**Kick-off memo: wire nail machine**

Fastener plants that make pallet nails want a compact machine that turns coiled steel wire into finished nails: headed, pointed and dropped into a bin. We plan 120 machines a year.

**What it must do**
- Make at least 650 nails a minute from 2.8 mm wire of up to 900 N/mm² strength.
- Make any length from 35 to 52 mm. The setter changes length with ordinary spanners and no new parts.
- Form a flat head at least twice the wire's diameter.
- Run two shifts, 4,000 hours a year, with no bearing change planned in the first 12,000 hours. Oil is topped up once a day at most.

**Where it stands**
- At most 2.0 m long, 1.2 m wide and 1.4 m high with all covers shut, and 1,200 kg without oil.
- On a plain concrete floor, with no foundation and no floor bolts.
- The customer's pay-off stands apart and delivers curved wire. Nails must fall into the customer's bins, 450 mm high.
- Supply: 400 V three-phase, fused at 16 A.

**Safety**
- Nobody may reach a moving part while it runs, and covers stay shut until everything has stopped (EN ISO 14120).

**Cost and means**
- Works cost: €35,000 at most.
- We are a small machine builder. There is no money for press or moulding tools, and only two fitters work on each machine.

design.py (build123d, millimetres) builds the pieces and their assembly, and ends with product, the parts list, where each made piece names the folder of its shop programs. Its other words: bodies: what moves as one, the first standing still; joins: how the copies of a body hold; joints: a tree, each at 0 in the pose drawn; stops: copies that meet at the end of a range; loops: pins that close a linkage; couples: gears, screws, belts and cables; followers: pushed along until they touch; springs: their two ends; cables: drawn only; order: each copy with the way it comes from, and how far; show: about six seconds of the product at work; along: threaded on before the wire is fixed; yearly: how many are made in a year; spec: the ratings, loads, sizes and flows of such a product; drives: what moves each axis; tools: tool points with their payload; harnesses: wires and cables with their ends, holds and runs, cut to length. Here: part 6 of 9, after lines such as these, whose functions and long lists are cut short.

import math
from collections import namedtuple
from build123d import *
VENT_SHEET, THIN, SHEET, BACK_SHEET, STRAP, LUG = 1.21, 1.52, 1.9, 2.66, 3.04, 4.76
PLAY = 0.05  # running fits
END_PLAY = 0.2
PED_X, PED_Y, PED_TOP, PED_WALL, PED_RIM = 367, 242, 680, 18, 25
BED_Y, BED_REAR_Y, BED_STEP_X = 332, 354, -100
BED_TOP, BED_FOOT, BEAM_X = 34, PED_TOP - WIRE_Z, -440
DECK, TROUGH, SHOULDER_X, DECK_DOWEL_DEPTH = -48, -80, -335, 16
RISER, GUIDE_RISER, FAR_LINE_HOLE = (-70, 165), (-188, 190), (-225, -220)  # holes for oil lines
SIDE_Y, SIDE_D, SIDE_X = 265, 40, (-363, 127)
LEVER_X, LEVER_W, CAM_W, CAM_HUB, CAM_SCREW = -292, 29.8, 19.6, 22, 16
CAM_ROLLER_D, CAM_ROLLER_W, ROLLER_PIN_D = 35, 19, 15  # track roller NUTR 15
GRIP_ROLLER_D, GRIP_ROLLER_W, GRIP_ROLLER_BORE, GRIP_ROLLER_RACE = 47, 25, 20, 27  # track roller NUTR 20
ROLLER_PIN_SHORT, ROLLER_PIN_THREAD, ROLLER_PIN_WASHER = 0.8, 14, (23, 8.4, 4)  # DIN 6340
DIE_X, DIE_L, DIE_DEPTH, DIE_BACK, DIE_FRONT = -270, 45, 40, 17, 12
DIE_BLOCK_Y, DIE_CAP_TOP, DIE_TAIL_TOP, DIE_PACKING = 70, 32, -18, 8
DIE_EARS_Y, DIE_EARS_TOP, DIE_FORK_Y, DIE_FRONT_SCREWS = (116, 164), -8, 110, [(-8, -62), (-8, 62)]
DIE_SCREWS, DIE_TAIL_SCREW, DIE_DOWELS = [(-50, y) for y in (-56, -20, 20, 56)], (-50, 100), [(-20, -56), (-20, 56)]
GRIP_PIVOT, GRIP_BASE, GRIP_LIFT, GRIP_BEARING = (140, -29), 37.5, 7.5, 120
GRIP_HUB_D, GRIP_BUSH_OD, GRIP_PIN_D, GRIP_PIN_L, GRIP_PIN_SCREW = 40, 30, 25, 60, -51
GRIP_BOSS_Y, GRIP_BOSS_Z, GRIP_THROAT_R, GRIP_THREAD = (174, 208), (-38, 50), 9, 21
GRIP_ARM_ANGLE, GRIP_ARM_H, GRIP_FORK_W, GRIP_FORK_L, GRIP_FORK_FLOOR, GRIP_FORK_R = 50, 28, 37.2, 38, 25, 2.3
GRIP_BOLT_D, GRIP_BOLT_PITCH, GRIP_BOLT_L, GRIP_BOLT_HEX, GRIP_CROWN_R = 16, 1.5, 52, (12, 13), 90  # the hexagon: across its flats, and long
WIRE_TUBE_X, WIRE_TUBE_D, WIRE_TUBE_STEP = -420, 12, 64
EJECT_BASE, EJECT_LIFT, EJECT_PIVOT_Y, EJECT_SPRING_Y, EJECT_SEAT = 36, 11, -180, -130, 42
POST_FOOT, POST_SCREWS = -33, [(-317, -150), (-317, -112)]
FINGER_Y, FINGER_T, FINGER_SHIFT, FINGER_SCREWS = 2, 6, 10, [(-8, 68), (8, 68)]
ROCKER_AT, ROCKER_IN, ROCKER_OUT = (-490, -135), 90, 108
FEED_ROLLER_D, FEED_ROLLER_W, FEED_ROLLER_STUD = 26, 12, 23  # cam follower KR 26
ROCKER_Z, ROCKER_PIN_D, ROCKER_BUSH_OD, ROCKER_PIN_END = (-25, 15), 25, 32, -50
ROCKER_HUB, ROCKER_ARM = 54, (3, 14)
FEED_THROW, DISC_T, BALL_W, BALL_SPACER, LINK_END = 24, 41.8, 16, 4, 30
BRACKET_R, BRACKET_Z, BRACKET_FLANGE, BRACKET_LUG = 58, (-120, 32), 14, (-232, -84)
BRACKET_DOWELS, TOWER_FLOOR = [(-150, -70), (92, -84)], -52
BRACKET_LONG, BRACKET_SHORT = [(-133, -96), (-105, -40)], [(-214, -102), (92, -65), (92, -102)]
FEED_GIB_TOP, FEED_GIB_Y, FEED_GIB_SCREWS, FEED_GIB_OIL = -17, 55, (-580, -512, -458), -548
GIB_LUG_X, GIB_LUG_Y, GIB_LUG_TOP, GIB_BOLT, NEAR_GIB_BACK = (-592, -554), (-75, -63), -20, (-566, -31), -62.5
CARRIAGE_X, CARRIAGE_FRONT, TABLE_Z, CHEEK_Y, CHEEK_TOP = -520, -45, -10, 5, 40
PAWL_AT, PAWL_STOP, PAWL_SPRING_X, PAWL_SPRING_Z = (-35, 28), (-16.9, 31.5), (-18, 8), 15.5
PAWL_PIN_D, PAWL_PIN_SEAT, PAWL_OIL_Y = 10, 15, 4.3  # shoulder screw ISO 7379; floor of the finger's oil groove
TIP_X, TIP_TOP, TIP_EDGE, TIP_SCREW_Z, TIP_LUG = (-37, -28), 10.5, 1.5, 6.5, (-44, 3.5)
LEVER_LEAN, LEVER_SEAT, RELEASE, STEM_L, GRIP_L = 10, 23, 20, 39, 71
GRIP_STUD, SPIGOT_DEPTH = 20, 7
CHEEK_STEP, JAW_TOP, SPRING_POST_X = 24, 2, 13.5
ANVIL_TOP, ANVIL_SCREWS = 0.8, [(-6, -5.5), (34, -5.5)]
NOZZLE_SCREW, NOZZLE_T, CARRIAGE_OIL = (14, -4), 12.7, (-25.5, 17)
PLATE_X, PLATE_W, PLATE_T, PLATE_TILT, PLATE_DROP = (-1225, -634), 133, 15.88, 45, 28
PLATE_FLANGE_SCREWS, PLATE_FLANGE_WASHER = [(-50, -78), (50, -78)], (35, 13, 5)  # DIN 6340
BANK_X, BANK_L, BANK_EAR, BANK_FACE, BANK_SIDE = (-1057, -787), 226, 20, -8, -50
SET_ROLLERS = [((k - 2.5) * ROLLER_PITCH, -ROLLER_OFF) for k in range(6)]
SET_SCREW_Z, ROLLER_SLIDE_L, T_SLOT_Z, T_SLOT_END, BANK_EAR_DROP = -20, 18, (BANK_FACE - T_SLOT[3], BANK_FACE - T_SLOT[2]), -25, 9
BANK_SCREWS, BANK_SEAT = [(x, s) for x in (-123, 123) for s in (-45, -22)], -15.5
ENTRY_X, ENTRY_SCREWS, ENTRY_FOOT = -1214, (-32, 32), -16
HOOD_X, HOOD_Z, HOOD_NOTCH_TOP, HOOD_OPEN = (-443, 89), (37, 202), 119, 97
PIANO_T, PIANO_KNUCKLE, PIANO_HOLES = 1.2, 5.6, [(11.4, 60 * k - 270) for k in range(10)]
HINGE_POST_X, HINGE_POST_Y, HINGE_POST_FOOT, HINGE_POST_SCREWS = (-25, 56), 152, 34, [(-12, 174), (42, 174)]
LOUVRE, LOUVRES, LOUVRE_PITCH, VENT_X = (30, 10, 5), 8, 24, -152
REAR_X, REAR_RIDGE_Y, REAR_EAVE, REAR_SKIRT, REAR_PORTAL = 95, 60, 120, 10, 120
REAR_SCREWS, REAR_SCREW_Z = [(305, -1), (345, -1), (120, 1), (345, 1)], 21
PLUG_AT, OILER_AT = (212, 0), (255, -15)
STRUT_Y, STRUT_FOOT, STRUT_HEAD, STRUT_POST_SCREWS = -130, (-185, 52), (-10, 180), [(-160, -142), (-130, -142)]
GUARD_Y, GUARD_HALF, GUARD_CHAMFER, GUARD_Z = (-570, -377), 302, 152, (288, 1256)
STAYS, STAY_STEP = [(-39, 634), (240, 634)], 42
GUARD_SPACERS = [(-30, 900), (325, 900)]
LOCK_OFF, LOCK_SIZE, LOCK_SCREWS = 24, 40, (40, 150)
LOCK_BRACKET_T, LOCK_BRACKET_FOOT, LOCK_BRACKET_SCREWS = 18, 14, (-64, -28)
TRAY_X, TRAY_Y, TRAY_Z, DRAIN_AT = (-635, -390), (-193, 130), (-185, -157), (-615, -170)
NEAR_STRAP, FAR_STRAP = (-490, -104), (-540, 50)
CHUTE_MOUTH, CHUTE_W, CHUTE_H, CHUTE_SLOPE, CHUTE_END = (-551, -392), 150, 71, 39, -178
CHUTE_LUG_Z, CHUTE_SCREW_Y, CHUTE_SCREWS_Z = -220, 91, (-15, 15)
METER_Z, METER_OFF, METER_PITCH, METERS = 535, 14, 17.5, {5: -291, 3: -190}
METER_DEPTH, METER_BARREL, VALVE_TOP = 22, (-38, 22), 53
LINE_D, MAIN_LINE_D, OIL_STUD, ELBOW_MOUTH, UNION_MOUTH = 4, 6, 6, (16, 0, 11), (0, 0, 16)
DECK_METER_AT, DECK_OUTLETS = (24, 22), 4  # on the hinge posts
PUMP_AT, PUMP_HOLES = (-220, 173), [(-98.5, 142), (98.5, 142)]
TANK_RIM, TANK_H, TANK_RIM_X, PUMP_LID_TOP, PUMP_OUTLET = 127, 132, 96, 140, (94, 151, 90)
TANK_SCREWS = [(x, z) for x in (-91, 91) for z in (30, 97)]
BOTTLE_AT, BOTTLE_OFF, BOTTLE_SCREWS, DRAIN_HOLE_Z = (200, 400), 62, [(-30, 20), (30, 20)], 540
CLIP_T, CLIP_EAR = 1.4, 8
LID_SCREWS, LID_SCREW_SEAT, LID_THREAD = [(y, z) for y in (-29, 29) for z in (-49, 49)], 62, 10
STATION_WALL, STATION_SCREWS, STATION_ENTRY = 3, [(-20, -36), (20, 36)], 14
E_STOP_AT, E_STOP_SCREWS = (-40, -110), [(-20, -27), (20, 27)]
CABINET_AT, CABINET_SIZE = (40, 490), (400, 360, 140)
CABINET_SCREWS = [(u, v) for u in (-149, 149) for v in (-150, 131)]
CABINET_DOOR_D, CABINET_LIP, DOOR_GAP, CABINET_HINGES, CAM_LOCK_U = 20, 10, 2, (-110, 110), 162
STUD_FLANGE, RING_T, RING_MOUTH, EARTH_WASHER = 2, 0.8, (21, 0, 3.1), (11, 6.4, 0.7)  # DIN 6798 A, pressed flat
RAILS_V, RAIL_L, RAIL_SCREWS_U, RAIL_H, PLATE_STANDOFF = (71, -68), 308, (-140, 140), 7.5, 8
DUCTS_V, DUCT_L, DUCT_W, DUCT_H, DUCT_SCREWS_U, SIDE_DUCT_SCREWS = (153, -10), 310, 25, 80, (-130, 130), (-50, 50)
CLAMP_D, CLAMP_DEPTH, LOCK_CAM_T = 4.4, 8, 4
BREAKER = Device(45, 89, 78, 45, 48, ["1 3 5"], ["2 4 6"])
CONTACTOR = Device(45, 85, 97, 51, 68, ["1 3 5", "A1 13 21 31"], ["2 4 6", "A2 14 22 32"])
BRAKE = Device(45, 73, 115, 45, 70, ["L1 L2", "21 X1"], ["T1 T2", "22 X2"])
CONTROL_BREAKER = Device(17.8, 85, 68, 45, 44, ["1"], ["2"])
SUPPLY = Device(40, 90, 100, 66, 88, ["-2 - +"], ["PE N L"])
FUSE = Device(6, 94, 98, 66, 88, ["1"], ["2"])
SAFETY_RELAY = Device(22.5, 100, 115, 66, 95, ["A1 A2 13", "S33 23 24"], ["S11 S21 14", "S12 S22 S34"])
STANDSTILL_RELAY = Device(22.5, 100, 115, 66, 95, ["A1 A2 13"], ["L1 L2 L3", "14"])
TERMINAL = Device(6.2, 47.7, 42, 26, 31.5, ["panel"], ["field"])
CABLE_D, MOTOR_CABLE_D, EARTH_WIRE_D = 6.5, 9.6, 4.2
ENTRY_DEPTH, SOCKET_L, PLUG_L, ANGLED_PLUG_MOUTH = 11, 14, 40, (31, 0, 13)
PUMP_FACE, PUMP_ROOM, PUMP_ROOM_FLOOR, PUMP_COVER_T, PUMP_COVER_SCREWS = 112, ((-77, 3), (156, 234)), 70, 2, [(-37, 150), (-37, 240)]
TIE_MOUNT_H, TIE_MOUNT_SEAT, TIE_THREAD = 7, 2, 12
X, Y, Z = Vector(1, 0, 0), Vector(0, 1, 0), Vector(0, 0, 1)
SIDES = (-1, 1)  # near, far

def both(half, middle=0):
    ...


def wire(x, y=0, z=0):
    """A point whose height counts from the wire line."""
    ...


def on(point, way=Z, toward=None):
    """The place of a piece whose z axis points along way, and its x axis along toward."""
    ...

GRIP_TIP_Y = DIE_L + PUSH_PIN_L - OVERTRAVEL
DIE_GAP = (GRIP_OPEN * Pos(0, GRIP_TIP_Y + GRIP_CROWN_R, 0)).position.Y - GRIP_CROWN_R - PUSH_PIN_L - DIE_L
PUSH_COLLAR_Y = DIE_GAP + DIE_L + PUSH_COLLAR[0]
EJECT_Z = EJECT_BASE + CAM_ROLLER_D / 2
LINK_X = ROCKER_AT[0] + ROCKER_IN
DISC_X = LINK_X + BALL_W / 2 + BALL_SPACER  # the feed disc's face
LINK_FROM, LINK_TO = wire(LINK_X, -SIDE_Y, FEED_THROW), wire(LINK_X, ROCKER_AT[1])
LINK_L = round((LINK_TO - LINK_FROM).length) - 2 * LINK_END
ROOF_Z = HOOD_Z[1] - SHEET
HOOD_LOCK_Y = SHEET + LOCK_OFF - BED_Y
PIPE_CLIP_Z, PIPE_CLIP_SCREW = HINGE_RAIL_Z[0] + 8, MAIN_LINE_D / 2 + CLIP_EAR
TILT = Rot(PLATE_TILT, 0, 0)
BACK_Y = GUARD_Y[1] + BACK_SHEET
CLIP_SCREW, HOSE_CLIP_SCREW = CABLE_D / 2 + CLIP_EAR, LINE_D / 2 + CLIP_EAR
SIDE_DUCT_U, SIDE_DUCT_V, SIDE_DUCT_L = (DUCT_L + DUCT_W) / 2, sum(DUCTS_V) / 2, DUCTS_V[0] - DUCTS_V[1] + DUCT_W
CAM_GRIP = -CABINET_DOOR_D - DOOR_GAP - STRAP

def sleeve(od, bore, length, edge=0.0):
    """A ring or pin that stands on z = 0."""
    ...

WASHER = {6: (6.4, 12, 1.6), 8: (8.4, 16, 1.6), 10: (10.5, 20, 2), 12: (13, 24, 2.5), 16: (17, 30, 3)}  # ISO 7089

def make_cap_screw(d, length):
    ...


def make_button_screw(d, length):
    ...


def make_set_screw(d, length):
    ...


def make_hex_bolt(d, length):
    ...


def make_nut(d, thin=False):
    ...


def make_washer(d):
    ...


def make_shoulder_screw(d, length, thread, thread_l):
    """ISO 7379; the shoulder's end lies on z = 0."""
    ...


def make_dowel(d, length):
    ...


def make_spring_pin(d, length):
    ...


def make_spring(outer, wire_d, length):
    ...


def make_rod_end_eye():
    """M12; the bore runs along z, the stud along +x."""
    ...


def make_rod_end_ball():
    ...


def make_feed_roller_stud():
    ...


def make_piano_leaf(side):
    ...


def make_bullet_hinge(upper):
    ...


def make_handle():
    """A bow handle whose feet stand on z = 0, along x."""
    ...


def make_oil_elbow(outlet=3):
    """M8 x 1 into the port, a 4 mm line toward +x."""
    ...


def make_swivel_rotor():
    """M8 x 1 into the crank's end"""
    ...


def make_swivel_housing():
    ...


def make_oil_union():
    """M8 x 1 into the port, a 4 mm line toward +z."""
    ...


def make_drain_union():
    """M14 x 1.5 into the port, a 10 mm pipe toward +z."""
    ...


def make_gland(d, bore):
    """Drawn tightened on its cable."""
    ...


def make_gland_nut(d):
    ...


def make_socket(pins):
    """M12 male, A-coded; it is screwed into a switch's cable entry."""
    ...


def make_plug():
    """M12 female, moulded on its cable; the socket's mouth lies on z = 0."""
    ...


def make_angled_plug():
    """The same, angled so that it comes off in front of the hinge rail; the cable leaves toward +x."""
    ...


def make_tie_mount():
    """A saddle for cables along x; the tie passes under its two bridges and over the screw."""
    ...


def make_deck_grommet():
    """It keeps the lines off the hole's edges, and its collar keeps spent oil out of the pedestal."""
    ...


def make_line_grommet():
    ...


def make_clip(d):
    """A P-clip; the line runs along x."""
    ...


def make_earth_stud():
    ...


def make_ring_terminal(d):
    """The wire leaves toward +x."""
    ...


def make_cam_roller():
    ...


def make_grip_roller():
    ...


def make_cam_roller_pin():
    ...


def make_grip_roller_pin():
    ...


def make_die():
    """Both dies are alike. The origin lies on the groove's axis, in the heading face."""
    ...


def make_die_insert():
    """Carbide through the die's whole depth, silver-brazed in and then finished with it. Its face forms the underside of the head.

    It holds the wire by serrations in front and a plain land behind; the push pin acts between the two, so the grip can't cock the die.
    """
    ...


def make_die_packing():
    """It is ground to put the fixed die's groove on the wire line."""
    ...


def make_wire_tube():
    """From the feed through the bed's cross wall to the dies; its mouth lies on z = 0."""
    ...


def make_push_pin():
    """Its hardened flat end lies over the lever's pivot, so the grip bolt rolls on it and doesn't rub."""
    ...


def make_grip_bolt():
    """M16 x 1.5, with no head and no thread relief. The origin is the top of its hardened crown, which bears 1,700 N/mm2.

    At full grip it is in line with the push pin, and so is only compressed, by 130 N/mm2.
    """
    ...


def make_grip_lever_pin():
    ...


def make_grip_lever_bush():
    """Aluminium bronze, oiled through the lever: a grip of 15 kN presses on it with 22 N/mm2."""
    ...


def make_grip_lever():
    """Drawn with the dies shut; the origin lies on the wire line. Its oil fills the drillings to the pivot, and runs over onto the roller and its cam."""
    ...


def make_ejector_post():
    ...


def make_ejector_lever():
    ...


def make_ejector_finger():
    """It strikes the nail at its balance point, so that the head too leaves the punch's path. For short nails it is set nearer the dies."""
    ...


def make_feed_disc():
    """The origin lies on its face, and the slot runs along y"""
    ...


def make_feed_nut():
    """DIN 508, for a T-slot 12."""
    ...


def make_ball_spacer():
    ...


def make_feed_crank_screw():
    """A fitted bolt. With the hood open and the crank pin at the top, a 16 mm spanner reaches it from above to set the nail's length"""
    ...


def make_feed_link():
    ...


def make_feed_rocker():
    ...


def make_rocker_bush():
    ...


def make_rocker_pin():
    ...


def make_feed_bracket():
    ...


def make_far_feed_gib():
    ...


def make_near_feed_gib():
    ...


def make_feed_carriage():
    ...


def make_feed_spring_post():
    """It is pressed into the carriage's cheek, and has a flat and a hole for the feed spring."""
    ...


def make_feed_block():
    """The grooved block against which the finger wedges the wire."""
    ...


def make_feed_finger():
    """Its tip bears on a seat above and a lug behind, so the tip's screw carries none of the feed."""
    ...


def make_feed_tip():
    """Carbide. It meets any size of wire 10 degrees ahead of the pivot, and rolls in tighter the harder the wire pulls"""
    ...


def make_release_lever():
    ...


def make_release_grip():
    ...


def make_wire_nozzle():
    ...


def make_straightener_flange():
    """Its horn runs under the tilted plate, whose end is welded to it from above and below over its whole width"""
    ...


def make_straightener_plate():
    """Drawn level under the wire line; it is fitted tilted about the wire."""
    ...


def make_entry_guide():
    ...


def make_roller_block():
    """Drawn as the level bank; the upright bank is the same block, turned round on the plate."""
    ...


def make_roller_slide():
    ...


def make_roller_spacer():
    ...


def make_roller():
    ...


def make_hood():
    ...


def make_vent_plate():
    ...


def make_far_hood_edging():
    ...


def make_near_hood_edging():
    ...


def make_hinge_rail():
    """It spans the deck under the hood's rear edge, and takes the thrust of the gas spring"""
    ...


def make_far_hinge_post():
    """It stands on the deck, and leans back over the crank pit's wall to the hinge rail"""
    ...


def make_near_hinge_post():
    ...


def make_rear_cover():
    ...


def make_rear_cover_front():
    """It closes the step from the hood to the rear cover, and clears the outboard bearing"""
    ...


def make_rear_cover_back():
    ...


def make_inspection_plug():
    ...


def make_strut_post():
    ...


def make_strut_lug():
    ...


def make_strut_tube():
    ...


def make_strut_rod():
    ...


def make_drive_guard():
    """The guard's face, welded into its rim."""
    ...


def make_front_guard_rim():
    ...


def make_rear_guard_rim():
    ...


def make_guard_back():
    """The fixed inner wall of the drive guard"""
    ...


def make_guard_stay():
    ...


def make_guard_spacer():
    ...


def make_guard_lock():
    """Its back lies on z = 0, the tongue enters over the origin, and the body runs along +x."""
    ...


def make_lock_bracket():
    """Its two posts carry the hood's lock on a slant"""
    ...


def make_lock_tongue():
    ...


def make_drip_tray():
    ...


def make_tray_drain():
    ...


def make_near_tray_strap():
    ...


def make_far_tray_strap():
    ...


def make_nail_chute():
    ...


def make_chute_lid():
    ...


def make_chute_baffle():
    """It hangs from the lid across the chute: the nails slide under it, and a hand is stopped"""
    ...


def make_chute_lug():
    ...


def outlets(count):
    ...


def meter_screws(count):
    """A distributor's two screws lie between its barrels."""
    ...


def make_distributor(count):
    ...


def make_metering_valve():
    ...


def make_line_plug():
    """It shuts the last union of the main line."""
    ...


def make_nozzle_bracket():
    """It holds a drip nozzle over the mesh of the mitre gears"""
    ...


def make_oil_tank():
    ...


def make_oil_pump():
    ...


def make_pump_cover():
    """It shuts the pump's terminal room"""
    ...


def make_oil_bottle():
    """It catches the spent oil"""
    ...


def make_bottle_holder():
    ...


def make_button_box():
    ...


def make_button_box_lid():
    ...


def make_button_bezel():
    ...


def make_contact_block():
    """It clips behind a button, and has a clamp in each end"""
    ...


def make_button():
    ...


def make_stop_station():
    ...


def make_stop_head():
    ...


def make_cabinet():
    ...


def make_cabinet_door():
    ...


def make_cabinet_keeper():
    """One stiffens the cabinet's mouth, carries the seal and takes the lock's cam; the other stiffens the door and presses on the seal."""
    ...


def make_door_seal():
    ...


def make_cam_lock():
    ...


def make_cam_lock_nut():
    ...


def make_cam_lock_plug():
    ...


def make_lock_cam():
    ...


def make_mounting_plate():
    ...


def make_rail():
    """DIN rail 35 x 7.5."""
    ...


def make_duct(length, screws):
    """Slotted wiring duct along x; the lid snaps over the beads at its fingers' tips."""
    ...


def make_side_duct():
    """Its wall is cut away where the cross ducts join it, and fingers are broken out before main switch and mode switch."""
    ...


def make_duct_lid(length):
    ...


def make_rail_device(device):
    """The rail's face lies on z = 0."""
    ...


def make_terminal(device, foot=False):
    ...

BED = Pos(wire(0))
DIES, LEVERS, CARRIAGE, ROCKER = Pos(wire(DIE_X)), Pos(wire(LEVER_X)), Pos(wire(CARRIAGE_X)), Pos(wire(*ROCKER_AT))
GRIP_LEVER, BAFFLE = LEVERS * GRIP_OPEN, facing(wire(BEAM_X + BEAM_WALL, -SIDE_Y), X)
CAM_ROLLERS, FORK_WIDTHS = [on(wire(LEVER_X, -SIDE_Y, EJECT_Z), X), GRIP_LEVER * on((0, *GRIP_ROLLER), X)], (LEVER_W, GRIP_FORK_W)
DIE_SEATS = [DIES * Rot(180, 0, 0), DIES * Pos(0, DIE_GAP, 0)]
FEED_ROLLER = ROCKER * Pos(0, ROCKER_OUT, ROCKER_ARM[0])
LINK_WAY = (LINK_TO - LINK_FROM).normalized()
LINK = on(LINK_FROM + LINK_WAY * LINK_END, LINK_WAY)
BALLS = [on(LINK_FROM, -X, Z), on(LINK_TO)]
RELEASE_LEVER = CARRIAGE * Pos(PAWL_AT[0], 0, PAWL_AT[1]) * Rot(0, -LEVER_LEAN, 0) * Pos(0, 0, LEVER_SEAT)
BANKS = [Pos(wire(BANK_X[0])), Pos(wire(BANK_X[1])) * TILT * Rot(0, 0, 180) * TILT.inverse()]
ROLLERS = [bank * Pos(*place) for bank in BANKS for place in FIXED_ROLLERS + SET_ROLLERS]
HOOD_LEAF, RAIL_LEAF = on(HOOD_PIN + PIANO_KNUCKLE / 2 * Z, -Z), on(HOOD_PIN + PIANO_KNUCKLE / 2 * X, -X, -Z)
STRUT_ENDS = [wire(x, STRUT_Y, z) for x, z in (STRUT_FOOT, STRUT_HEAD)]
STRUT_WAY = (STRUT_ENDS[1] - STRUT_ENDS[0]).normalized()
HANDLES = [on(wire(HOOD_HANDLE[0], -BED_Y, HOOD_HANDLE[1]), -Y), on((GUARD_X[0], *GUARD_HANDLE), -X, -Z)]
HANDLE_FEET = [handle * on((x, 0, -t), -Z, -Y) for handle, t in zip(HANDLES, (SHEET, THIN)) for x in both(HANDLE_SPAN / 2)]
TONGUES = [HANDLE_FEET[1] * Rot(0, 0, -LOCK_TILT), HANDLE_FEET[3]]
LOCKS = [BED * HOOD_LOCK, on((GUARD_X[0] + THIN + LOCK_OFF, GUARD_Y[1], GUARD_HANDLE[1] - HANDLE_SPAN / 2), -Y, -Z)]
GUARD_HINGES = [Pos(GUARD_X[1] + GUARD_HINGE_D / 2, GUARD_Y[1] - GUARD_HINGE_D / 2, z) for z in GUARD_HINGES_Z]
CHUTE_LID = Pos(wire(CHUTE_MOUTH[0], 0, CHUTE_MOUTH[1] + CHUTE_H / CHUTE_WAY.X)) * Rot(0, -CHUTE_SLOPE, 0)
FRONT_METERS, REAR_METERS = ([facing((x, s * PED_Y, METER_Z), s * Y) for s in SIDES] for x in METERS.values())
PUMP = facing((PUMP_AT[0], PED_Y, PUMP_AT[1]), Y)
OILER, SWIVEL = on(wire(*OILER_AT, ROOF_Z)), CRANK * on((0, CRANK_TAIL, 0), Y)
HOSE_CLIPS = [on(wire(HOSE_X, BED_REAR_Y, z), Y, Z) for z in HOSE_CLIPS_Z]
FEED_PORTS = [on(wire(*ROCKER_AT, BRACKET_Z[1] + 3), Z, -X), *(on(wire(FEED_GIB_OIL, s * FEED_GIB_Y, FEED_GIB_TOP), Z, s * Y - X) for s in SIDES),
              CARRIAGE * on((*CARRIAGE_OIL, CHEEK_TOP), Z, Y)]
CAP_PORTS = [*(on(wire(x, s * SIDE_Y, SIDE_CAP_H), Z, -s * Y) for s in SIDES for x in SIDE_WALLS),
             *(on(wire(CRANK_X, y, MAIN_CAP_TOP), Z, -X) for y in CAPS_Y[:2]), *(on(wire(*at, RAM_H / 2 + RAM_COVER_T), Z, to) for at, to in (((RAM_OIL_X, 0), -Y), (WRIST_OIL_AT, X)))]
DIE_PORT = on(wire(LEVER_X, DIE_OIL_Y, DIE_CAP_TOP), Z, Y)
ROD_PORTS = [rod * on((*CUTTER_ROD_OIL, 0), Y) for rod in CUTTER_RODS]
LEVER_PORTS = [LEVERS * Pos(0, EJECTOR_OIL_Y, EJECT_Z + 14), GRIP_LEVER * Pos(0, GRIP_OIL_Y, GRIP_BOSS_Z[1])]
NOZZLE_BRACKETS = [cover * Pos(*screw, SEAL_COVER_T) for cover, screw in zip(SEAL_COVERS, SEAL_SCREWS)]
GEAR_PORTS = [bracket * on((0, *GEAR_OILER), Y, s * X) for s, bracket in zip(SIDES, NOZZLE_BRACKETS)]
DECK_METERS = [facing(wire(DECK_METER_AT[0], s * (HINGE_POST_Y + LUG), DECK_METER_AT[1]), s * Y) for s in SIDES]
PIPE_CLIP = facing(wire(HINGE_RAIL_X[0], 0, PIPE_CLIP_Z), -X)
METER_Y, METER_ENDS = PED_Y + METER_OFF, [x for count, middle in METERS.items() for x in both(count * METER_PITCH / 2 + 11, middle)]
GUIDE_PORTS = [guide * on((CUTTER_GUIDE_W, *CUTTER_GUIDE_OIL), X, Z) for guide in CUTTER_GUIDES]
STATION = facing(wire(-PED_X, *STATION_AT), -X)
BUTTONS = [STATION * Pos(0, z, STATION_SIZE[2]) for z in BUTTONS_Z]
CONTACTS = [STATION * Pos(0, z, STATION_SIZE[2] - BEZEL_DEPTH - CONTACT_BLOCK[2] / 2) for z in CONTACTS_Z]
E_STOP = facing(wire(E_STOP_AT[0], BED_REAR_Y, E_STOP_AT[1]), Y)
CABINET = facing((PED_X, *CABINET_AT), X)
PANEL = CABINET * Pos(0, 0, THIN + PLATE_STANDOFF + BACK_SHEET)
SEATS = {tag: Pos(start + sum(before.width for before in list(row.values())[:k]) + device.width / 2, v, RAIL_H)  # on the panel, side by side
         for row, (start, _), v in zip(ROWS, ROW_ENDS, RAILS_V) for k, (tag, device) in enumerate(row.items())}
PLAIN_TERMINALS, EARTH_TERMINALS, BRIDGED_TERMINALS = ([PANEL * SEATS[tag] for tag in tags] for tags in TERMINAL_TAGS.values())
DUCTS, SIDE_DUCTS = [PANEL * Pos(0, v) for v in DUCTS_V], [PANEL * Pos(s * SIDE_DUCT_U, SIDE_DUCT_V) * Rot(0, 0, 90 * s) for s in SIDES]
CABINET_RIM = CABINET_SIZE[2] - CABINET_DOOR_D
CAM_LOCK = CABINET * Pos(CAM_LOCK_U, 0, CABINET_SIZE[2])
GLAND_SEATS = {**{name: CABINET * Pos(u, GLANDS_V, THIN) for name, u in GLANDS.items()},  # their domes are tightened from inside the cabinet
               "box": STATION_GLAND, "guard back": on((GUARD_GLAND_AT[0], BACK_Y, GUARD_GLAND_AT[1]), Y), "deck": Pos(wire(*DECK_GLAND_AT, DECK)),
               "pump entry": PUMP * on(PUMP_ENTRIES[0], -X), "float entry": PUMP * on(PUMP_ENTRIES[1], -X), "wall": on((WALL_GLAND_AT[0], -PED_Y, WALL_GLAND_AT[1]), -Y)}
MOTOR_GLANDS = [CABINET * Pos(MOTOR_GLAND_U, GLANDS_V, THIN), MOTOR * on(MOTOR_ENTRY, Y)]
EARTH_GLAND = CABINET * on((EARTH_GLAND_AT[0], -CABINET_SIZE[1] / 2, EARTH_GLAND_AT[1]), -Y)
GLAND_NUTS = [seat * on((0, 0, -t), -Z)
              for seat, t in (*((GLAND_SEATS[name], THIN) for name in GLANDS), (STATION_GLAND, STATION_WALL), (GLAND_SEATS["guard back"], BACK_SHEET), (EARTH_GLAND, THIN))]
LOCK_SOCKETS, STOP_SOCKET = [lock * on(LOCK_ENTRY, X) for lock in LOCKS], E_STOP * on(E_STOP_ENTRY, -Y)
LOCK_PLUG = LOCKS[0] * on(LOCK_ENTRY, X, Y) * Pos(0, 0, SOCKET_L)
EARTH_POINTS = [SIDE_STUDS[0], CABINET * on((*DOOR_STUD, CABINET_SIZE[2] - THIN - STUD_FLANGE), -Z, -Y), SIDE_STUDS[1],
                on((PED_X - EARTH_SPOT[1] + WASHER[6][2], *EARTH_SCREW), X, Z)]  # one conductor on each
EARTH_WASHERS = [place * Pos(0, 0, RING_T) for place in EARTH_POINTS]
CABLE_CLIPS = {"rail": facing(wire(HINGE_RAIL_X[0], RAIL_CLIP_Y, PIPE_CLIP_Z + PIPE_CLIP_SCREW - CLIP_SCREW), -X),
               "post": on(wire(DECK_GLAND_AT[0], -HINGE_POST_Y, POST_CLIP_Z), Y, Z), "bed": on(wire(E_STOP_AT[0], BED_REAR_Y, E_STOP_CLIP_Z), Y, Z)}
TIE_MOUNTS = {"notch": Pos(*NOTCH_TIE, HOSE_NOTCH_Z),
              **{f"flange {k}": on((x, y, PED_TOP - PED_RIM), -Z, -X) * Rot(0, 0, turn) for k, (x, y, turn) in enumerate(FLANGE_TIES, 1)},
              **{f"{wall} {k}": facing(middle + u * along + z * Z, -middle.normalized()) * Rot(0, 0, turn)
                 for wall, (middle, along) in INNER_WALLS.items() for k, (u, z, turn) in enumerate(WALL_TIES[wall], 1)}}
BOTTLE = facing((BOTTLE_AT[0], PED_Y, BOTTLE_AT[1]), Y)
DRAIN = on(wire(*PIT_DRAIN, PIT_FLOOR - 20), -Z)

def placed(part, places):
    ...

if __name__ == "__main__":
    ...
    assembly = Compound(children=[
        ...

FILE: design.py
        *placed(make_cap_screw(10, 100), [DIES * Pos(x, y, DIE_CAP_TOP) for x, y in DIE_SCREWS]),  # Die cap screw
        *placed(make_cap_screw(8, 25), [DIES * Pos(x, y, DIE_CAP_TOP) for x, y in DIE_FRONT_SCREWS]),  # Die cap front screw
        DIES * Pos(*DIE_TAIL_SCREW, DIE_TAIL_TOP) * make_cap_screw(10, 50),  # Die block screw-1
        *placed(make_die(), DIE_SEATS),  # Die
        *placed(make_die_insert(), DIE_SEATS),  # Die insert
        LEVERS * on((0, -DIE_L, 0), -Y) * make_die_packing(),  # Die packing-1
        LEVERS * on((0, -DIE_BLOCK_Y, 0), -Y) * make_cap_screw(10, 35),  # Die screw-1
        on(wire(WIRE_TUBE_X), X) * make_wire_tube(),  # Wire tube-1
        LEVERS * on((0, DIE_GAP + DIE_L, 0), Y) * make_push_pin(),  # Push pin-1
        LEVERS * on((0, DIE_BLOCK_Y, 0), Y) * make_spring(25, 5, PUSH_COLLAR_Y - DIE_BLOCK_Y),  # Die spring-1
        GRIP_LEVER * make_grip_lever(),  # Grip lever-1
        GRIP_LEVER * on((-LEVER_W / 2, *GRIP_PIVOT), X) * make_grip_lever_bush(),  # Grip lever bush-1
        GRIP_LEVER * on((0, GRIP_BOSS_Y[1], GRIP_PIVOT[1]), Y) * make_set_screw(6, 6),  # Grip lever plug-1
        DIES * on((-END_PLAY, *GRIP_PIVOT), -X) * make_grip_lever_pin(),  # Grip lever pin-1
        DIES * Pos(GRIP_PIN_SCREW, GRIP_PIVOT[0], GRIP_PIVOT[1] + GRIP_PIN_D / 2 + 10) * make_set_screw(6, 10),  # Grip pin screw-1
        GRIP_LEVER * on((0, GRIP_TIP_Y, 0), -Y, Z) * make_grip_bolt(),  # Grip bolt-1
        GRIP_LEVER * on((0, GRIP_BOSS_Y[0], 0), -Y) * make_nut(GRIP_BOLT_D, thin=True),  # Grip nut-1
        CAM_ROLLERS[0] * Pos(0, 0, 0.5 - CAM_ROLLER_W / 2) * make_cam_roller(),  # Cam roller-1
        CAM_ROLLERS[0] * Pos(0, 0, -CAM_ROLLER_W / 2) * sleeve(20, ROLLER_PIN_D, CAM_ROLLER_W),  # Cam roller inner-1
        CAM_ROLLERS[0] * Pos(0, 0, -LEVER_W / 2) * make_cam_roller_pin(),  # Cam roller pin-1
        CAM_ROLLERS[1] * Pos(0, 0, 0.5 - GRIP_ROLLER_W / 2) * make_grip_roller(),  # Grip roller-1
        CAM_ROLLERS[1] * Pos(0, 0, -GRIP_ROLLER_W / 2) * sleeve(GRIP_ROLLER_RACE, GRIP_ROLLER_BORE, GRIP_ROLLER_W),  # Grip roller inner-1
        CAM_ROLLERS[1] * Pos(0, 0, -GRIP_FORK_W / 2) * make_grip_roller_pin(),  # Grip roller pin-1
        *placed(sleeve(*ROLLER_PIN_WASHER), [roller * Pos(0, 0, w / 2) for roller, w in zip(CAM_ROLLERS, FORK_WIDTHS)]),  # Roller pin washer
        *placed(make_hex_bolt(8, 16), [roller * Pos(0, 0, w / 2 + ROLLER_PIN_WASHER[2]) for roller, w in zip(CAM_ROLLERS, FORK_WIDTHS)]),  # Roller pin bolt
        LEVERS * make_ejector_post(),  # Ejector post-1
        *placed(make_cap_screw(8, 30), [Pos(wire(x, y, POST_FOOT)) for x, y in POST_SCREWS]),  # Ejector post screw
        LEVERS * Pos(0, EJECT_SPRING_Y, DECK) * make_dowel(12, 70),  # Ejector spring pin-1
        LEVERS * Pos(0, EJECT_SPRING_Y, POST_FOOT) * make_spring(22, 4, EJECT_SEAT - POST_FOOT),  # Ejector spring-1
        LEVERS * make_ejector_lever(),  # Ejector lever-1
        LEVERS * on((-(LEVER_W + END_PLAY) / 2, EJECT_PIVOT_Y, EJECT_Z), X) * make_shoulder_screw(12, 30, 10, 16),  # Ejector pivot-1
        LEVERS * Pos(0, FINGER_Y, 0) * make_ejector_finger(),  # Ejector finger-1
        *placed(make_cap_screw(5, 16), [LEVERS * on((x, FINGER_Y + FINGER_T, z), Y) for x, z in FINGER_SCREWS]),  # Ejector finger screw

        on(wire(DISC_X, -SIDE_Y), -Y) * make_feed_disc(),  # Feed disc-1
        BALLS[0] * Pos(0, 0, LINK_X - DISC_X) * make_feed_nut(),  # Feed nut-1
        *placed(make_ball_spacer(), [ball * Pos(0, 0, LINK_X - DISC_X) for ball in BALLS]),  # Ball spacer
        BALLS[0] * make_rod_end_ball(),  # Crank end inner-1
        BALLS[1] * make_rod_end_ball(),  # Rod end ball-1
        on(LINK_FROM, -X, LINK_WAY) * make_rod_end_eye(),  # Crank end eye-1
        on(LINK_TO, X.cross(LINK_WAY), -LINK_WAY) * make_rod_end_eye(),  # Rod end eye-1
        BALLS[0] * Pos(0, 0, BALL_W / 2) * make_feed_crank_screw(),  # Feed crank screw-1
        BALLS[1] * Pos(0, 0, BALL_W / 2) * make_feed_crank_screw(),  # Rocker screw-1
        LINK * make_feed_link(),  # Feed link-1
        *placed(make_nut(12, thin=True), [LINK * on((0, 0, 0), -Z), LINK * Pos(0, 0, LINK_L)]),  # Link nut
        BED * make_feed_bracket(),  # Feed bracket-1
        *placed(make_dowel(8, 30), [on(wire(BEAM_X - 15, y, z), X) for y, z in BRACKET_DOWELS]),  # Bracket dowel
        *placed(make_cap_screw(10, 120), [on(wire(ROCKER_AT[0] - BRACKET_R + 11, y, z), -X) for y, z in BRACKET_LONG]),  # Long bracket screw
        *placed(make_cap_screw(10, 30), [on(wire(BEAM_X - BRACKET_FLANGE + 7, y, z), -X) for y, z in BRACKET_SHORT]),  # Short bracket screw
        ROCKER * make_feed_rocker(),  # Feed rocker-1
        ROCKER * Pos(0, 0, ROCKER_Z[0] + END_PLAY / 2) * make_rocker_bush(),  # Rocker bush-1
        ROCKER * make_rocker_pin(),  # Rocker pin-1
        FEED_ROLLER * Pos(0, 0, -0.6 - FEED_ROLLER_W) * sleeve(FEED_ROLLER_D, 17 + PLAY, FEED_ROLLER_W, 0.3),  # Feed roller-1
        FEED_ROLLER * make_feed_roller_stud(),  # Feed roller stud-1
        ROCKER * Pos(0, ROCKER_OUT, ROCKER_ARM[1]) * make_nut(10, thin=True),  # Feed roller nut-1
        BED * make_near_feed_gib(),  # Near feed gib-1
        BED * make_far_feed_gib(),  # Far feed gib-1
        *placed(make_cap_screw(8, 40), [Pos(wire(x, y, FEED_GIB_TOP)) for y in both(FEED_GIB_Y) for x in FEED_GIB_SCREWS]),  # Feed gib screw
        on(wire(GIB_BOLT[0], NEAR_GIB_BACK - 25, GIB_BOLT[1]), -Y) * make_hex_bolt(8, 25),  # Feed gib bolt-1
        on(wire(GIB_BOLT[0], GIB_LUG_Y[0], GIB_BOLT[1]), -Y) * make_nut(8),  # Feed gib nut-1
        CARRIAGE * make_feed_carriage(),  # Feed carriage-1
        CARRIAGE * make_feed_block(),  # Feed block-1
        *placed(make_cap_screw(4, 20), [CARRIAGE * Pos(x, y, ANVIL_TOP) for x, y in ANVIL_SCREWS]),  # Feed block screw
        CARRIAGE * make_feed_finger(),  # Feed finger-1
        CARRIAGE * make_feed_tip(),  # Feed tip-1
        CARRIAGE * on((TIP_X[1], 0, TIP_SCREW_Z), X) * make_cap_screw(3, 16),  # Feed tip screw-1
        CARRIAGE * on((PAWL_AT[0], CHEEK_Y + PAWL_PIN_SEAT, PAWL_AT[1]), -Y) * make_shoulder_screw(PAWL_PIN_D, 2 * CHEEK_Y + PAWL_PIN_SEAT, 8, 13),  # Feed finger pivot-1
        CARRIAGE * on((PAWL_STOP[0], -CHEEK_Y, PAWL_STOP[1]), Y) * make_spring_pin(5, 20),  # Feed finger stop-1
        CARRIAGE * on((PAWL_SPRING_X[0], 0, PAWL_SPRING_Z), X) * make_spring(9.5, 1.8, PAWL_SPRING_X[1] - PAWL_SPRING_X[0]),  # Feed spring-1
        CARRIAGE * Pos(SPRING_POST_X, 0, PAWL_SPRING_Z) * make_feed_spring_post(),  # Feed spring post-1
        CARRIAGE * on((PAWL_SPRING_X[1] - SPIGOT_DEPTH, 0, PAWL_SPRING_Z), X) * make_spring_pin(5, 20),  # Post spigot-1
        CARRIAGE * on((PAWL_SPRING_X[0] - SPIGOT_DEPTH, 0, PAWL_SPRING_Z), X) * make_spring_pin(5, 12),  # Finger spigot-1
        RELEASE_LEVER * make_release_lever(),  # Release lever-1
        RELEASE_LEVER * Pos(0, 0, STEM_L) * make_release_grip(),  # Release grip-1
        CARRIAGE * Pos(CARRIAGE_FRONT, 0, 0) * make_wire_nozzle(),  # Wire nozzle-1
        CARRIAGE * on((CARRIAGE_FRONT - NOZZLE_T, *NOZZLE_SCREW), -X) * make_cap_screw(5, 20),  # Nozzle screw-1

        BED * make_straightener_flange(),  # Straightener flange-1
        BED * TILT * make_straightener_plate(),  # Straightener plate-1
        *placed(sleeve(*PLATE_FLANGE_WASHER), [on(wire(PLATE_X[1], y, z), -X) for y, z in PLATE_FLANGE_SCREWS]),  # Flange washer
        *placed(make_cap_screw(12, 45), [on(wire(PLATE_X[1] - PLATE_FLANGE_WASHER[2], y, z), -X) for y, z in PLATE_FLANGE_SCREWS]),  # Flange screw
        BED * TILT * Pos(ENTRY_X, 0, 0) * make_entry_guide(),  # Entry guide-1
        *placed(make_cap_screw(10, 25), [BED * TILT * Pos(ENTRY_X, s, ENTRY_FOOT) for s in ENTRY_SCREWS]),  # Entry guide screw
        *placed(make_roller_block(), BANKS),  # Roller block
        *placed(make_cap_screw(6, 25), [bank * TILT * Pos(x, s, BANK_SEAT) for bank in BANKS for x, s in BANK_SCREWS]),  # Roller block screw
        *placed(make_roller_slide(), [bank * Pos(*place) for bank in BANKS for place in SET_ROLLERS]),  # Roller slide
        *placed(make_hex_bolt(6, 40), [bank * on((x, y - ROLLER_SLIDE_L / 2 - 40, SET_SCREW_Z), -Y) for bank in BANKS for x, y in SET_ROLLERS]),  # Setting bolt
        *placed(make_nut(6), [bank * on((x, BANK_SIDE, SET_SCREW_Z), -Y) for bank in BANKS for x, y in SET_ROLLERS]),  # Setting nut
        *placed(make_roller_spacer(), ROLLERS),  # Roller spacer
        *placed(make_roller(), ROLLERS),  # Roller
        *placed(sleeve(12.5, 8, 7), [roller * Pos(0, 0, -3.5) for roller in ROLLERS]),  # Roller bearing inner
        *placed(sleeve(22, 13.1, 7, 0.3), [roller * Pos(0, 0, -3.5) for roller in ROLLERS]),  # Roller bearing outer
        *placed(make_cap_screw(8, 20), [roller * Pos(0, 0, 3.5) for roller in ROLLERS]),  # Roller screw

        BED * make_hood(),  # Hood-1
        Pos(wire(VENT_X, 0, HOOD_Z[1])) * make_vent_plate(),  # Vent plate-1
        BED * make_near_hood_edging(),  # Near hood edging-1
        BED * make_far_hood_edging(),  # Far hood edging-1
        HOOD_LEAF * make_piano_leaf(-1),  # Hood hinge leaf-1
        RAIL_LEAF * make_piano_leaf(1),  # Rail hinge leaf-1
        *placed(make_button_screw(4, 8), [RAIL_LEAF * on((x, y, 0), -Z) for x, y in PIANO_HOLES]),  # Hood hinge screw
        BED * make_hinge_rail(),  # Hinge rail-1
        BED * make_near_hinge_post(),  # Near hinge post-1
        BED * make_far_hinge_post(),  # Far hinge post-1
        *placed(make_cap_screw(8, 20), [Pos(wire(x, s * y, DECK + LUG)) for s in SIDES for x, y in HINGE_POST_SCREWS]),  # Hinge post screw
        BED * make_rear_cover(),  # Rear cover-1
        Pos(wire(REAR_X)) * make_rear_cover_front(),  # Rear cover front-1
        Pos(wire(PED_X - SHEET)) * make_rear_cover_back(),  # Rear cover back-1
        *placed(make_hex_bolt(6, 12), [on(wire(x, s * (BED_REAR_Y + SHEET), REAR_SCREW_Z), s * Y) for x, s in REAR_SCREWS]),  # Rear cover screw
        Pos(wire(*PLUG_AT, ROOF_Z)) * make_inspection_plug(),  # Inspection plug-1
        BED * make_strut_post(),  # Strut post-1
        *placed(make_cap_screw(8, 20), [Pos(wire(x, y, DECK + LUG)) for x, y in STRUT_POST_SCREWS]),  # Strut post screw
        Pos(STRUT_ENDS[1] - (4 + LUG) * Y) * make_strut_lug(),  # Strut lug-1
        on(STRUT_ENDS[0], STRUT_WAY, Y.cross(STRUT_WAY)) * make_strut_rod(),  # Strut rod-1
        on(STRUT_ENDS[1], -STRUT_WAY, Y.cross(STRUT_WAY)) * make_strut_tube(),  # Strut tube-1
        *placed(make_shoulder_screw(6, 8, 5, 8), [on(end - 4 * s * Y, s * Y) for s, end in zip(SIDES, STRUT_ENDS)]),  # Strut pivot
        *placed(make_handle(), HANDLES),  # Handle
        *placed(make_lock_tongue(), TONGUES),  # Lock tongue
        *placed(make_button_screw(8, 16), [foot * Pos(0, 0, 3 * (k % 2)) for k, foot in enumerate(HANDLE_FEET)]),  # Handle screw
        BED * make_lock_bracket(),  # Lock bracket-1
        *placed(make_cap_screw(6, 25), [Pos(wire(x, HOOD_LOCK_Y, BED_TOP + LOCK_BRACKET_FOOT)) for x in LOCK_BRACKET_SCREWS]),  # Lock bracket screw
        *placed(make_guard_lock(), LOCKS),  # Guard lock
        *placed(make_cap_screw(5, 50), [lock * Pos(x, 0, LOCK_SIZE) for lock in LOCKS for x in LOCK_SCREWS]),  # Lock screw
        *placed(make_nut(5), [LOCKS[1] * on((x, 0, -BACK_SHEET), -Z) for x in LOCK_SCREWS]),  # Guard lock nut
        Location() * make_drive_guard(),  # Drive guard-1
        Location() * make_front_guard_rim(),  # Front guard rim-1
        Location() * make_rear_guard_rim(),  # Rear guard rim-1
        Location() * make_guard_back(),  # Guard back-1
        *placed(make_bullet_hinge(False), GUARD_HINGES),  # Guard hinge pin
        *placed(make_bullet_hinge(True), GUARD_HINGES),  # Guard hinge socket
        *placed(make_guard_stay(), [Pos(x, -PED_Y, z) for x, z in STAYS]),  # Guard stay
        *placed(make_cap_screw(8, 20), [on((x, -PED_Y - LUG, z), -Y) for x, z in STAYS]),  # Stay screw
        *placed(make_button_screw(8, 16), [on((x + STAY_STEP, GUARD_Y[1], z), -Y) for x, z in STAYS]),  # Lower guard screw
        *placed(make_nut(8), [on((x + STAY_STEP, BACK_Y + LUG, z), Y) for x, z in STAYS]),  # Lower guard nut
        *placed(make_guard_spacer(), [on((x, BACK_Y, z), Y) for x, z in GUARD_SPACERS]),  # Guard spacer
        *placed(make_button_screw(8, 35), [on((x, GUARD_Y[1], z), -Y) for x, z in GUARD_SPACERS]),  # Upper guard screw

        BED * make_drip_tray(),  # Drip tray-1
        on(wire(*DRAIN_AT, TRAY_Z[0]), -Z) * make_tray_drain(),  # Tray drain-1
        Pos(wire(NEAR_STRAP[0], TRAY_Y[0], NEAR_STRAP[1])) * make_near_tray_strap(),  # Near tray strap-1
        Pos(wire(FAR_STRAP[0])) * make_far_tray_strap(),  # Far tray strap-1
        *placed(make_button_screw(6, 12), [on(wire(NEAR_STRAP[0], TRAY_Y[0] - STRAP, NEAR_STRAP[1]), -Y), on(wire(*FAR_STRAP, BRACKET_Z[0] - STRAP), -Z)]),  # Tray screw
        BED * make_nail_chute(),  # Nail chute-1
        CHUTE_LID * make_chute_lid(),  # Chute lid-1
        CHUTE_LID * make_chute_baffle(),  # Chute baffle-1
        *placed(make_chute_lug(), [on(wire(-PED_X, s * CHUTE_W / 2, CHUTE_LUG_Z), s * Z) for s in SIDES]),  # Chute lug
        *placed(make_cap_screw(6, 12), [on(wire(-PED_X - THIN, y, CHUTE_LUG_Z + z), -X) for y in both(CHUTE_SCREW_Y) for z in CHUTE_SCREWS_Z]),  # Chute screw

        PUMP * make_oil_pump(),  # Oil pump-1
        PUMP * make_oil_tank(),  # Oil tank-1
        PUMP * make_pump_cover(),  # Terminal cover-1
        *placed(make_button_screw(4, 10), [PUMP * Pos(*at, PUMP_FACE + PUMP_COVER_T) for at in PUMP_COVER_SCREWS]),  # Terminal cover screw
        *placed(make_cap_screw(4, 12), [PUMP * on((x, TANK_RIM, z), -Y) for x, z in TANK_SCREWS]),  # Tank screw
        *placed(make_cap_screw(6, 20), [PUMP * Pos(x, y, 6) for x, y in PUMP_HOLES]),  # Pump screw
        *placed(make_distributor(5), FRONT_METERS),  # Front distributor
        *placed(make_distributor(3), REAR_METERS),  # Rear distributor
        *placed(make_metering_valve(), [block * Pos(x, 0, METER_OFF) for block in FRONT_METERS for x in outlets(5)]),  # Front metering valve
        *placed(make_metering_valve(), [block * Pos(x, 0, METER_OFF) for block in REAR_METERS for x in outlets(3)]),  # Rear metering valve
        *placed(make_cap_screw(5, 35), [block * Pos(x, 0, METER_DEPTH) for count, blocks in zip(METERS, (FRONT_METERS, REAR_METERS)) for block in blocks for x in meter_screws(count)]),  # Distributor screw
        on((METER_ENDS[0], -METER_Y, METER_Z), -X) * make_line_plug(),  # Line plug-1
        *placed(make_distributor(DECK_OUTLETS), DECK_METERS),  # Deck distributor
        *placed(make_metering_valve(), [block * Pos(x, 0, METER_OFF) for block in DECK_METERS for x in outlets(DECK_OUTLETS)]),  # Deck metering valve
        *placed(make_cap_screw(5, 30), [block * Pos(x, 0, METER_DEPTH) for block in DECK_METERS for x in meter_screws(DECK_OUTLETS)]),  # Deck distributor screw
        *placed(make_deck_grommet(), [Pos(wire(RISER[0], y, DECK)) for y in both(RISER[1])]),  # Deck grommet
        *placed(make_line_grommet(), [Pos(wire(GUIDE_RISER[0], y, DECK)) for y in both(GUIDE_RISER[1])]),  # Line grommet
        PIPE_CLIP * make_clip(MAIN_LINE_D),  # Pipe clip-1
        PIPE_CLIP * Pos(0, PIPE_CLIP_SCREW, 2 * CLIP_T) * make_button_screw(5, 8),  # Pipe clip screw-1
        *placed(make_clip(LINE_D), HOSE_CLIPS),  # Hose clip
        *placed(make_button_screw(5, 12), [clip * Pos(0, HOSE_CLIP_SCREW, 2 * CLIP_T) for clip in HOSE_CLIPS]),  # Hose clip screw
        *placed(make_nozzle_bracket(), NOZZLE_BRACKETS),  # Nozzle bracket
        *placed(make_cap_screw(8, 30), [bracket * Pos(0, 0, LUG) for bracket in NOZZLE_BRACKETS]),  # Nozzle bracket screw
        *placed(make_oil_elbow(), GEAR_PORTS),  # Gear oiler
        *placed(make_oil_union(), ROD_PORTS),  # Rod oil union
        *placed(make_oil_union(), LEVER_PORTS),  # Lever oil union
        DIE_PORT * make_oil_elbow(),  # Die oil elbow-1
        *placed(make_oil_elbow(), FEED_PORTS),  # Feed oil elbow
        *placed(make_oil_elbow(), CAP_PORTS),  # Cap oil elbow
        *placed(make_oil_elbow(), GUIDE_PORTS),  # Guide oil elbow
        SWIVEL * make_swivel_rotor(),  # Swivel rotor-1
        SWIVEL * make_swivel_housing(),  # Swivel housing-1
        OILER * make_oil_elbow(LINE_D + 0.1),  # Crank oiler-1
        OILER * on((0, 0, -SHEET), -Z) * make_nut(8, thin=True),  # Crank oiler nut-1

        DRAIN * make_drain_union(),  # Drain union-1
        BOTTLE * make_bottle_holder(),  # Bottle holder-1
        *placed(make_cap_screw(6, 12), [BOTTLE * Pos(x, y, 1.5) for x, y in BOTTLE_SCREWS]),  # Bottle screw
        BOTTLE * Pos(0, 0, BOTTLE_OFF) * make_oil_bottle(),  # Oil bottle-1

        STATION * make_button_box(),  # Button box-1
        *placed(make_cap_screw(4, 12), [STATION * Pos(u, v, STATION_WALL) for u, v in STATION_SCREWS]),  # Button box screw
        STATION * make_button_box_lid(),  # Button box lid-1
        *placed(make_button_bezel(), BUTTONS),  # Button bezel
        *placed(make_contact_block(), CONTACTS),  # Contact block
        BUTTONS[0] * make_button(),  # Start button-1
        BUTTONS[1] * make_button(),  # Stop button-1
        *placed(make_cap_screw(4, 35), [STATION * Pos(u, v, LID_SCREW_SEAT) for u, v in LID_SCREWS]),  # Box lid screw
        E_STOP * make_stop_station(),  # Emergency stop box-1
        E_STOP * make_stop_head(),  # Emergency stop button-1
        *placed(make_cap_screw(4, 12), [E_STOP * Pos(x, y, 4) for x, y in E_STOP_SCREWS]),  # Emergency stop screw
        CABINET * make_cabinet(),  # Cabinet-1
        *placed(make_cabinet_keeper(), [CABINET * Pos(0, 0, CABINET_RIM + z) for z in (-DOOR_GAP, STRAP)]),  # Cabinet keeper
        CABINET * Pos(0, 0, CABINET_RIM - DOOR_GAP) * make_door_seal(),  # Door seal-1
        *placed(make_gland(20, MOTOR_CABLE_D), MOTOR_GLANDS),  # Motor gland
        MOTOR_GLANDS[0] * on((0, 0, -THIN), -Z) * make_gland_nut(20),  # Motor gland nut-1
        *placed(make_gland(12, CABLE_D), GLAND_SEATS.values()),  # Cable gland
        EARTH_GLAND * make_gland(12, EARTH_WIRE_D),  # Earth gland-1
        *placed(make_gland_nut(12), GLAND_NUTS),  # Cable gland nut
        *placed(make_socket(8), LOCK_SOCKETS),  # Lock socket
        STOP_SOCKET * make_socket(4),  # Stop socket-1
        STOP_SOCKET * Pos(0, 0, SOCKET_L) * make_plug(),  # Stop plug-1
        LOCK_SOCKETS[1] * Pos(0, 0, SOCKET_L) * make_plug(),  # Guard lock plug-1
        LOCK_PLUG * make_angled_plug(),  # Hood lock plug-1
        *placed(make_clip(CABLE_D), CABLE_CLIPS.values()),  # Cable clip
        *placed(make_button_screw(5, 10), [clip * Pos(0, CLIP_SCREW, 2 * CLIP_T) for clip in CABLE_CLIPS.values()]),  # Clip screw
        *placed(make_tie_mount(), TIE_MOUNTS.values()),  # Tie mount
        *placed(make_button_screw(5, 12), [mount * Pos(0, 0, TIE_MOUNT_SEAT) for mount in TIE_MOUNTS.values()]),  # Tie mount screw
        *placed(make_earth_stud(), [place * Pos(0, 0, -STUD_FLANGE) for place in EARTH_POINTS[:3]]),  # Earth stud
        EARTH_POINTS[3] * Pos(0, 0, -WASHER[6][2]) * make_washer(6),  # Earth seat washer-1
        *placed(make_ring_terminal(6), EARTH_POINTS),  # Ring terminal
        *placed(sleeve(*EARTH_WASHER), EARTH_WASHERS),  # Earth washer
        *placed(make_nut(6), [washer * Pos(0, 0, EARTH_WASHER[2]) for washer in EARTH_WASHERS[:3]]),  # Earth nut
        EARTH_WASHERS[3] * Pos(0, 0, EARTH_WASHER[2]) * make_cap_screw(6, 16),  # Earth screw-1
        CABINET * Pos(0, 0, CABINET_SIZE[2]) * make_cabinet_door(),  # Cabinet door-1
        CAM_LOCK * make_cam_lock(),  # Cam lock-1
        CAM_LOCK * make_cam_lock_nut(),  # Cam lock nut-1
        CAM_LOCK * make_cam_lock_plug(),  # Cam lock plug-1
        CAM_LOCK * Pos(0, 0, CAM_GRIP) * make_lock_cam(),  # Lock cam-1
        CAM_LOCK * on((0, 0, CAM_GRIP - LOCK_CAM_T), -Z) * sleeve(12, 4.3, 1),  # Lock cam washer-1
        CAM_LOCK * on((0, 0, CAM_GRIP - LOCK_CAM_T - 1), -Z) * make_button_screw(4, 12),  # Lock cam screw-1
        *placed(sleeve(12, 6.4, PLATE_STANDOFF), [CABINET * Pos(u, v, THIN) for u, v in CABINET_SCREWS]),  # Plate spacer
        PANEL * Pos(0, 0, -BACK_SHEET) * make_mounting_plate(),  # Mounting plate-1
        *placed(make_cap_screw(6, 25), [PANEL * Pos(u, v) for u, v in CABINET_SCREWS]),  # Cabinet screw
        *placed(make_rail(), [PANEL * Pos(0, v) for v in RAILS_V]),  # Rail
        *placed(make_button_screw(4, 6), [PANEL * Pos(u, v, 1) for v in RAILS_V for u in RAIL_SCREWS_U]),  # Rail screw
        *placed(make_duct(DUCT_L, DUCT_SCREWS_U), DUCTS),  # Wiring duct
        *placed(make_duct_lid(DUCT_L), DUCTS),  # Duct lid
        *placed(make_side_duct(), SIDE_DUCTS),  # Side duct
        *placed(make_duct_lid(SIDE_DUCT_L), SIDE_DUCTS),  # Side duct lid
        *placed(make_button_screw(4, 6), [duct * Pos(u, 0, 1.5) for ducts, us in ((DUCTS, DUCT_SCREWS_U), (SIDE_DUCTS, SIDE_DUCT_SCREWS)) for duct in ducts for u in us]),  # Duct screw
        PANEL * SEATS["Q2"] * make_rail_device(BREAKER),  # Motor breaker-1
        *placed(make_rail_device(CONTACTOR), [PANEL * SEATS[tag] for tag in ("K1", "K4")]),  # Contactor
        PANEL * SEATS["Q3"] * make_rail_device(BRAKE),  # Injection brake-1
        PANEL * SEATS["F1"] * make_rail_device(CONTROL_BREAKER),  # Control breaker-1
        PANEL * SEATS["G1"] * make_rail_device(SUPPLY),  # Control supply-1
        PANEL * SEATS["K2"] * make_rail_device(SAFETY_RELAY),  # Safety relay-1
        PANEL * SEATS["K3"] * make_rail_device(STANDSTILL_RELAY),  # Standstill relay-1
        PANEL * SEATS["F2"] * make_rail_device(FUSE),  # Control fuse-1
        *placed(make_terminal(TERMINAL), PLAIN_TERMINALS),  # Terminal
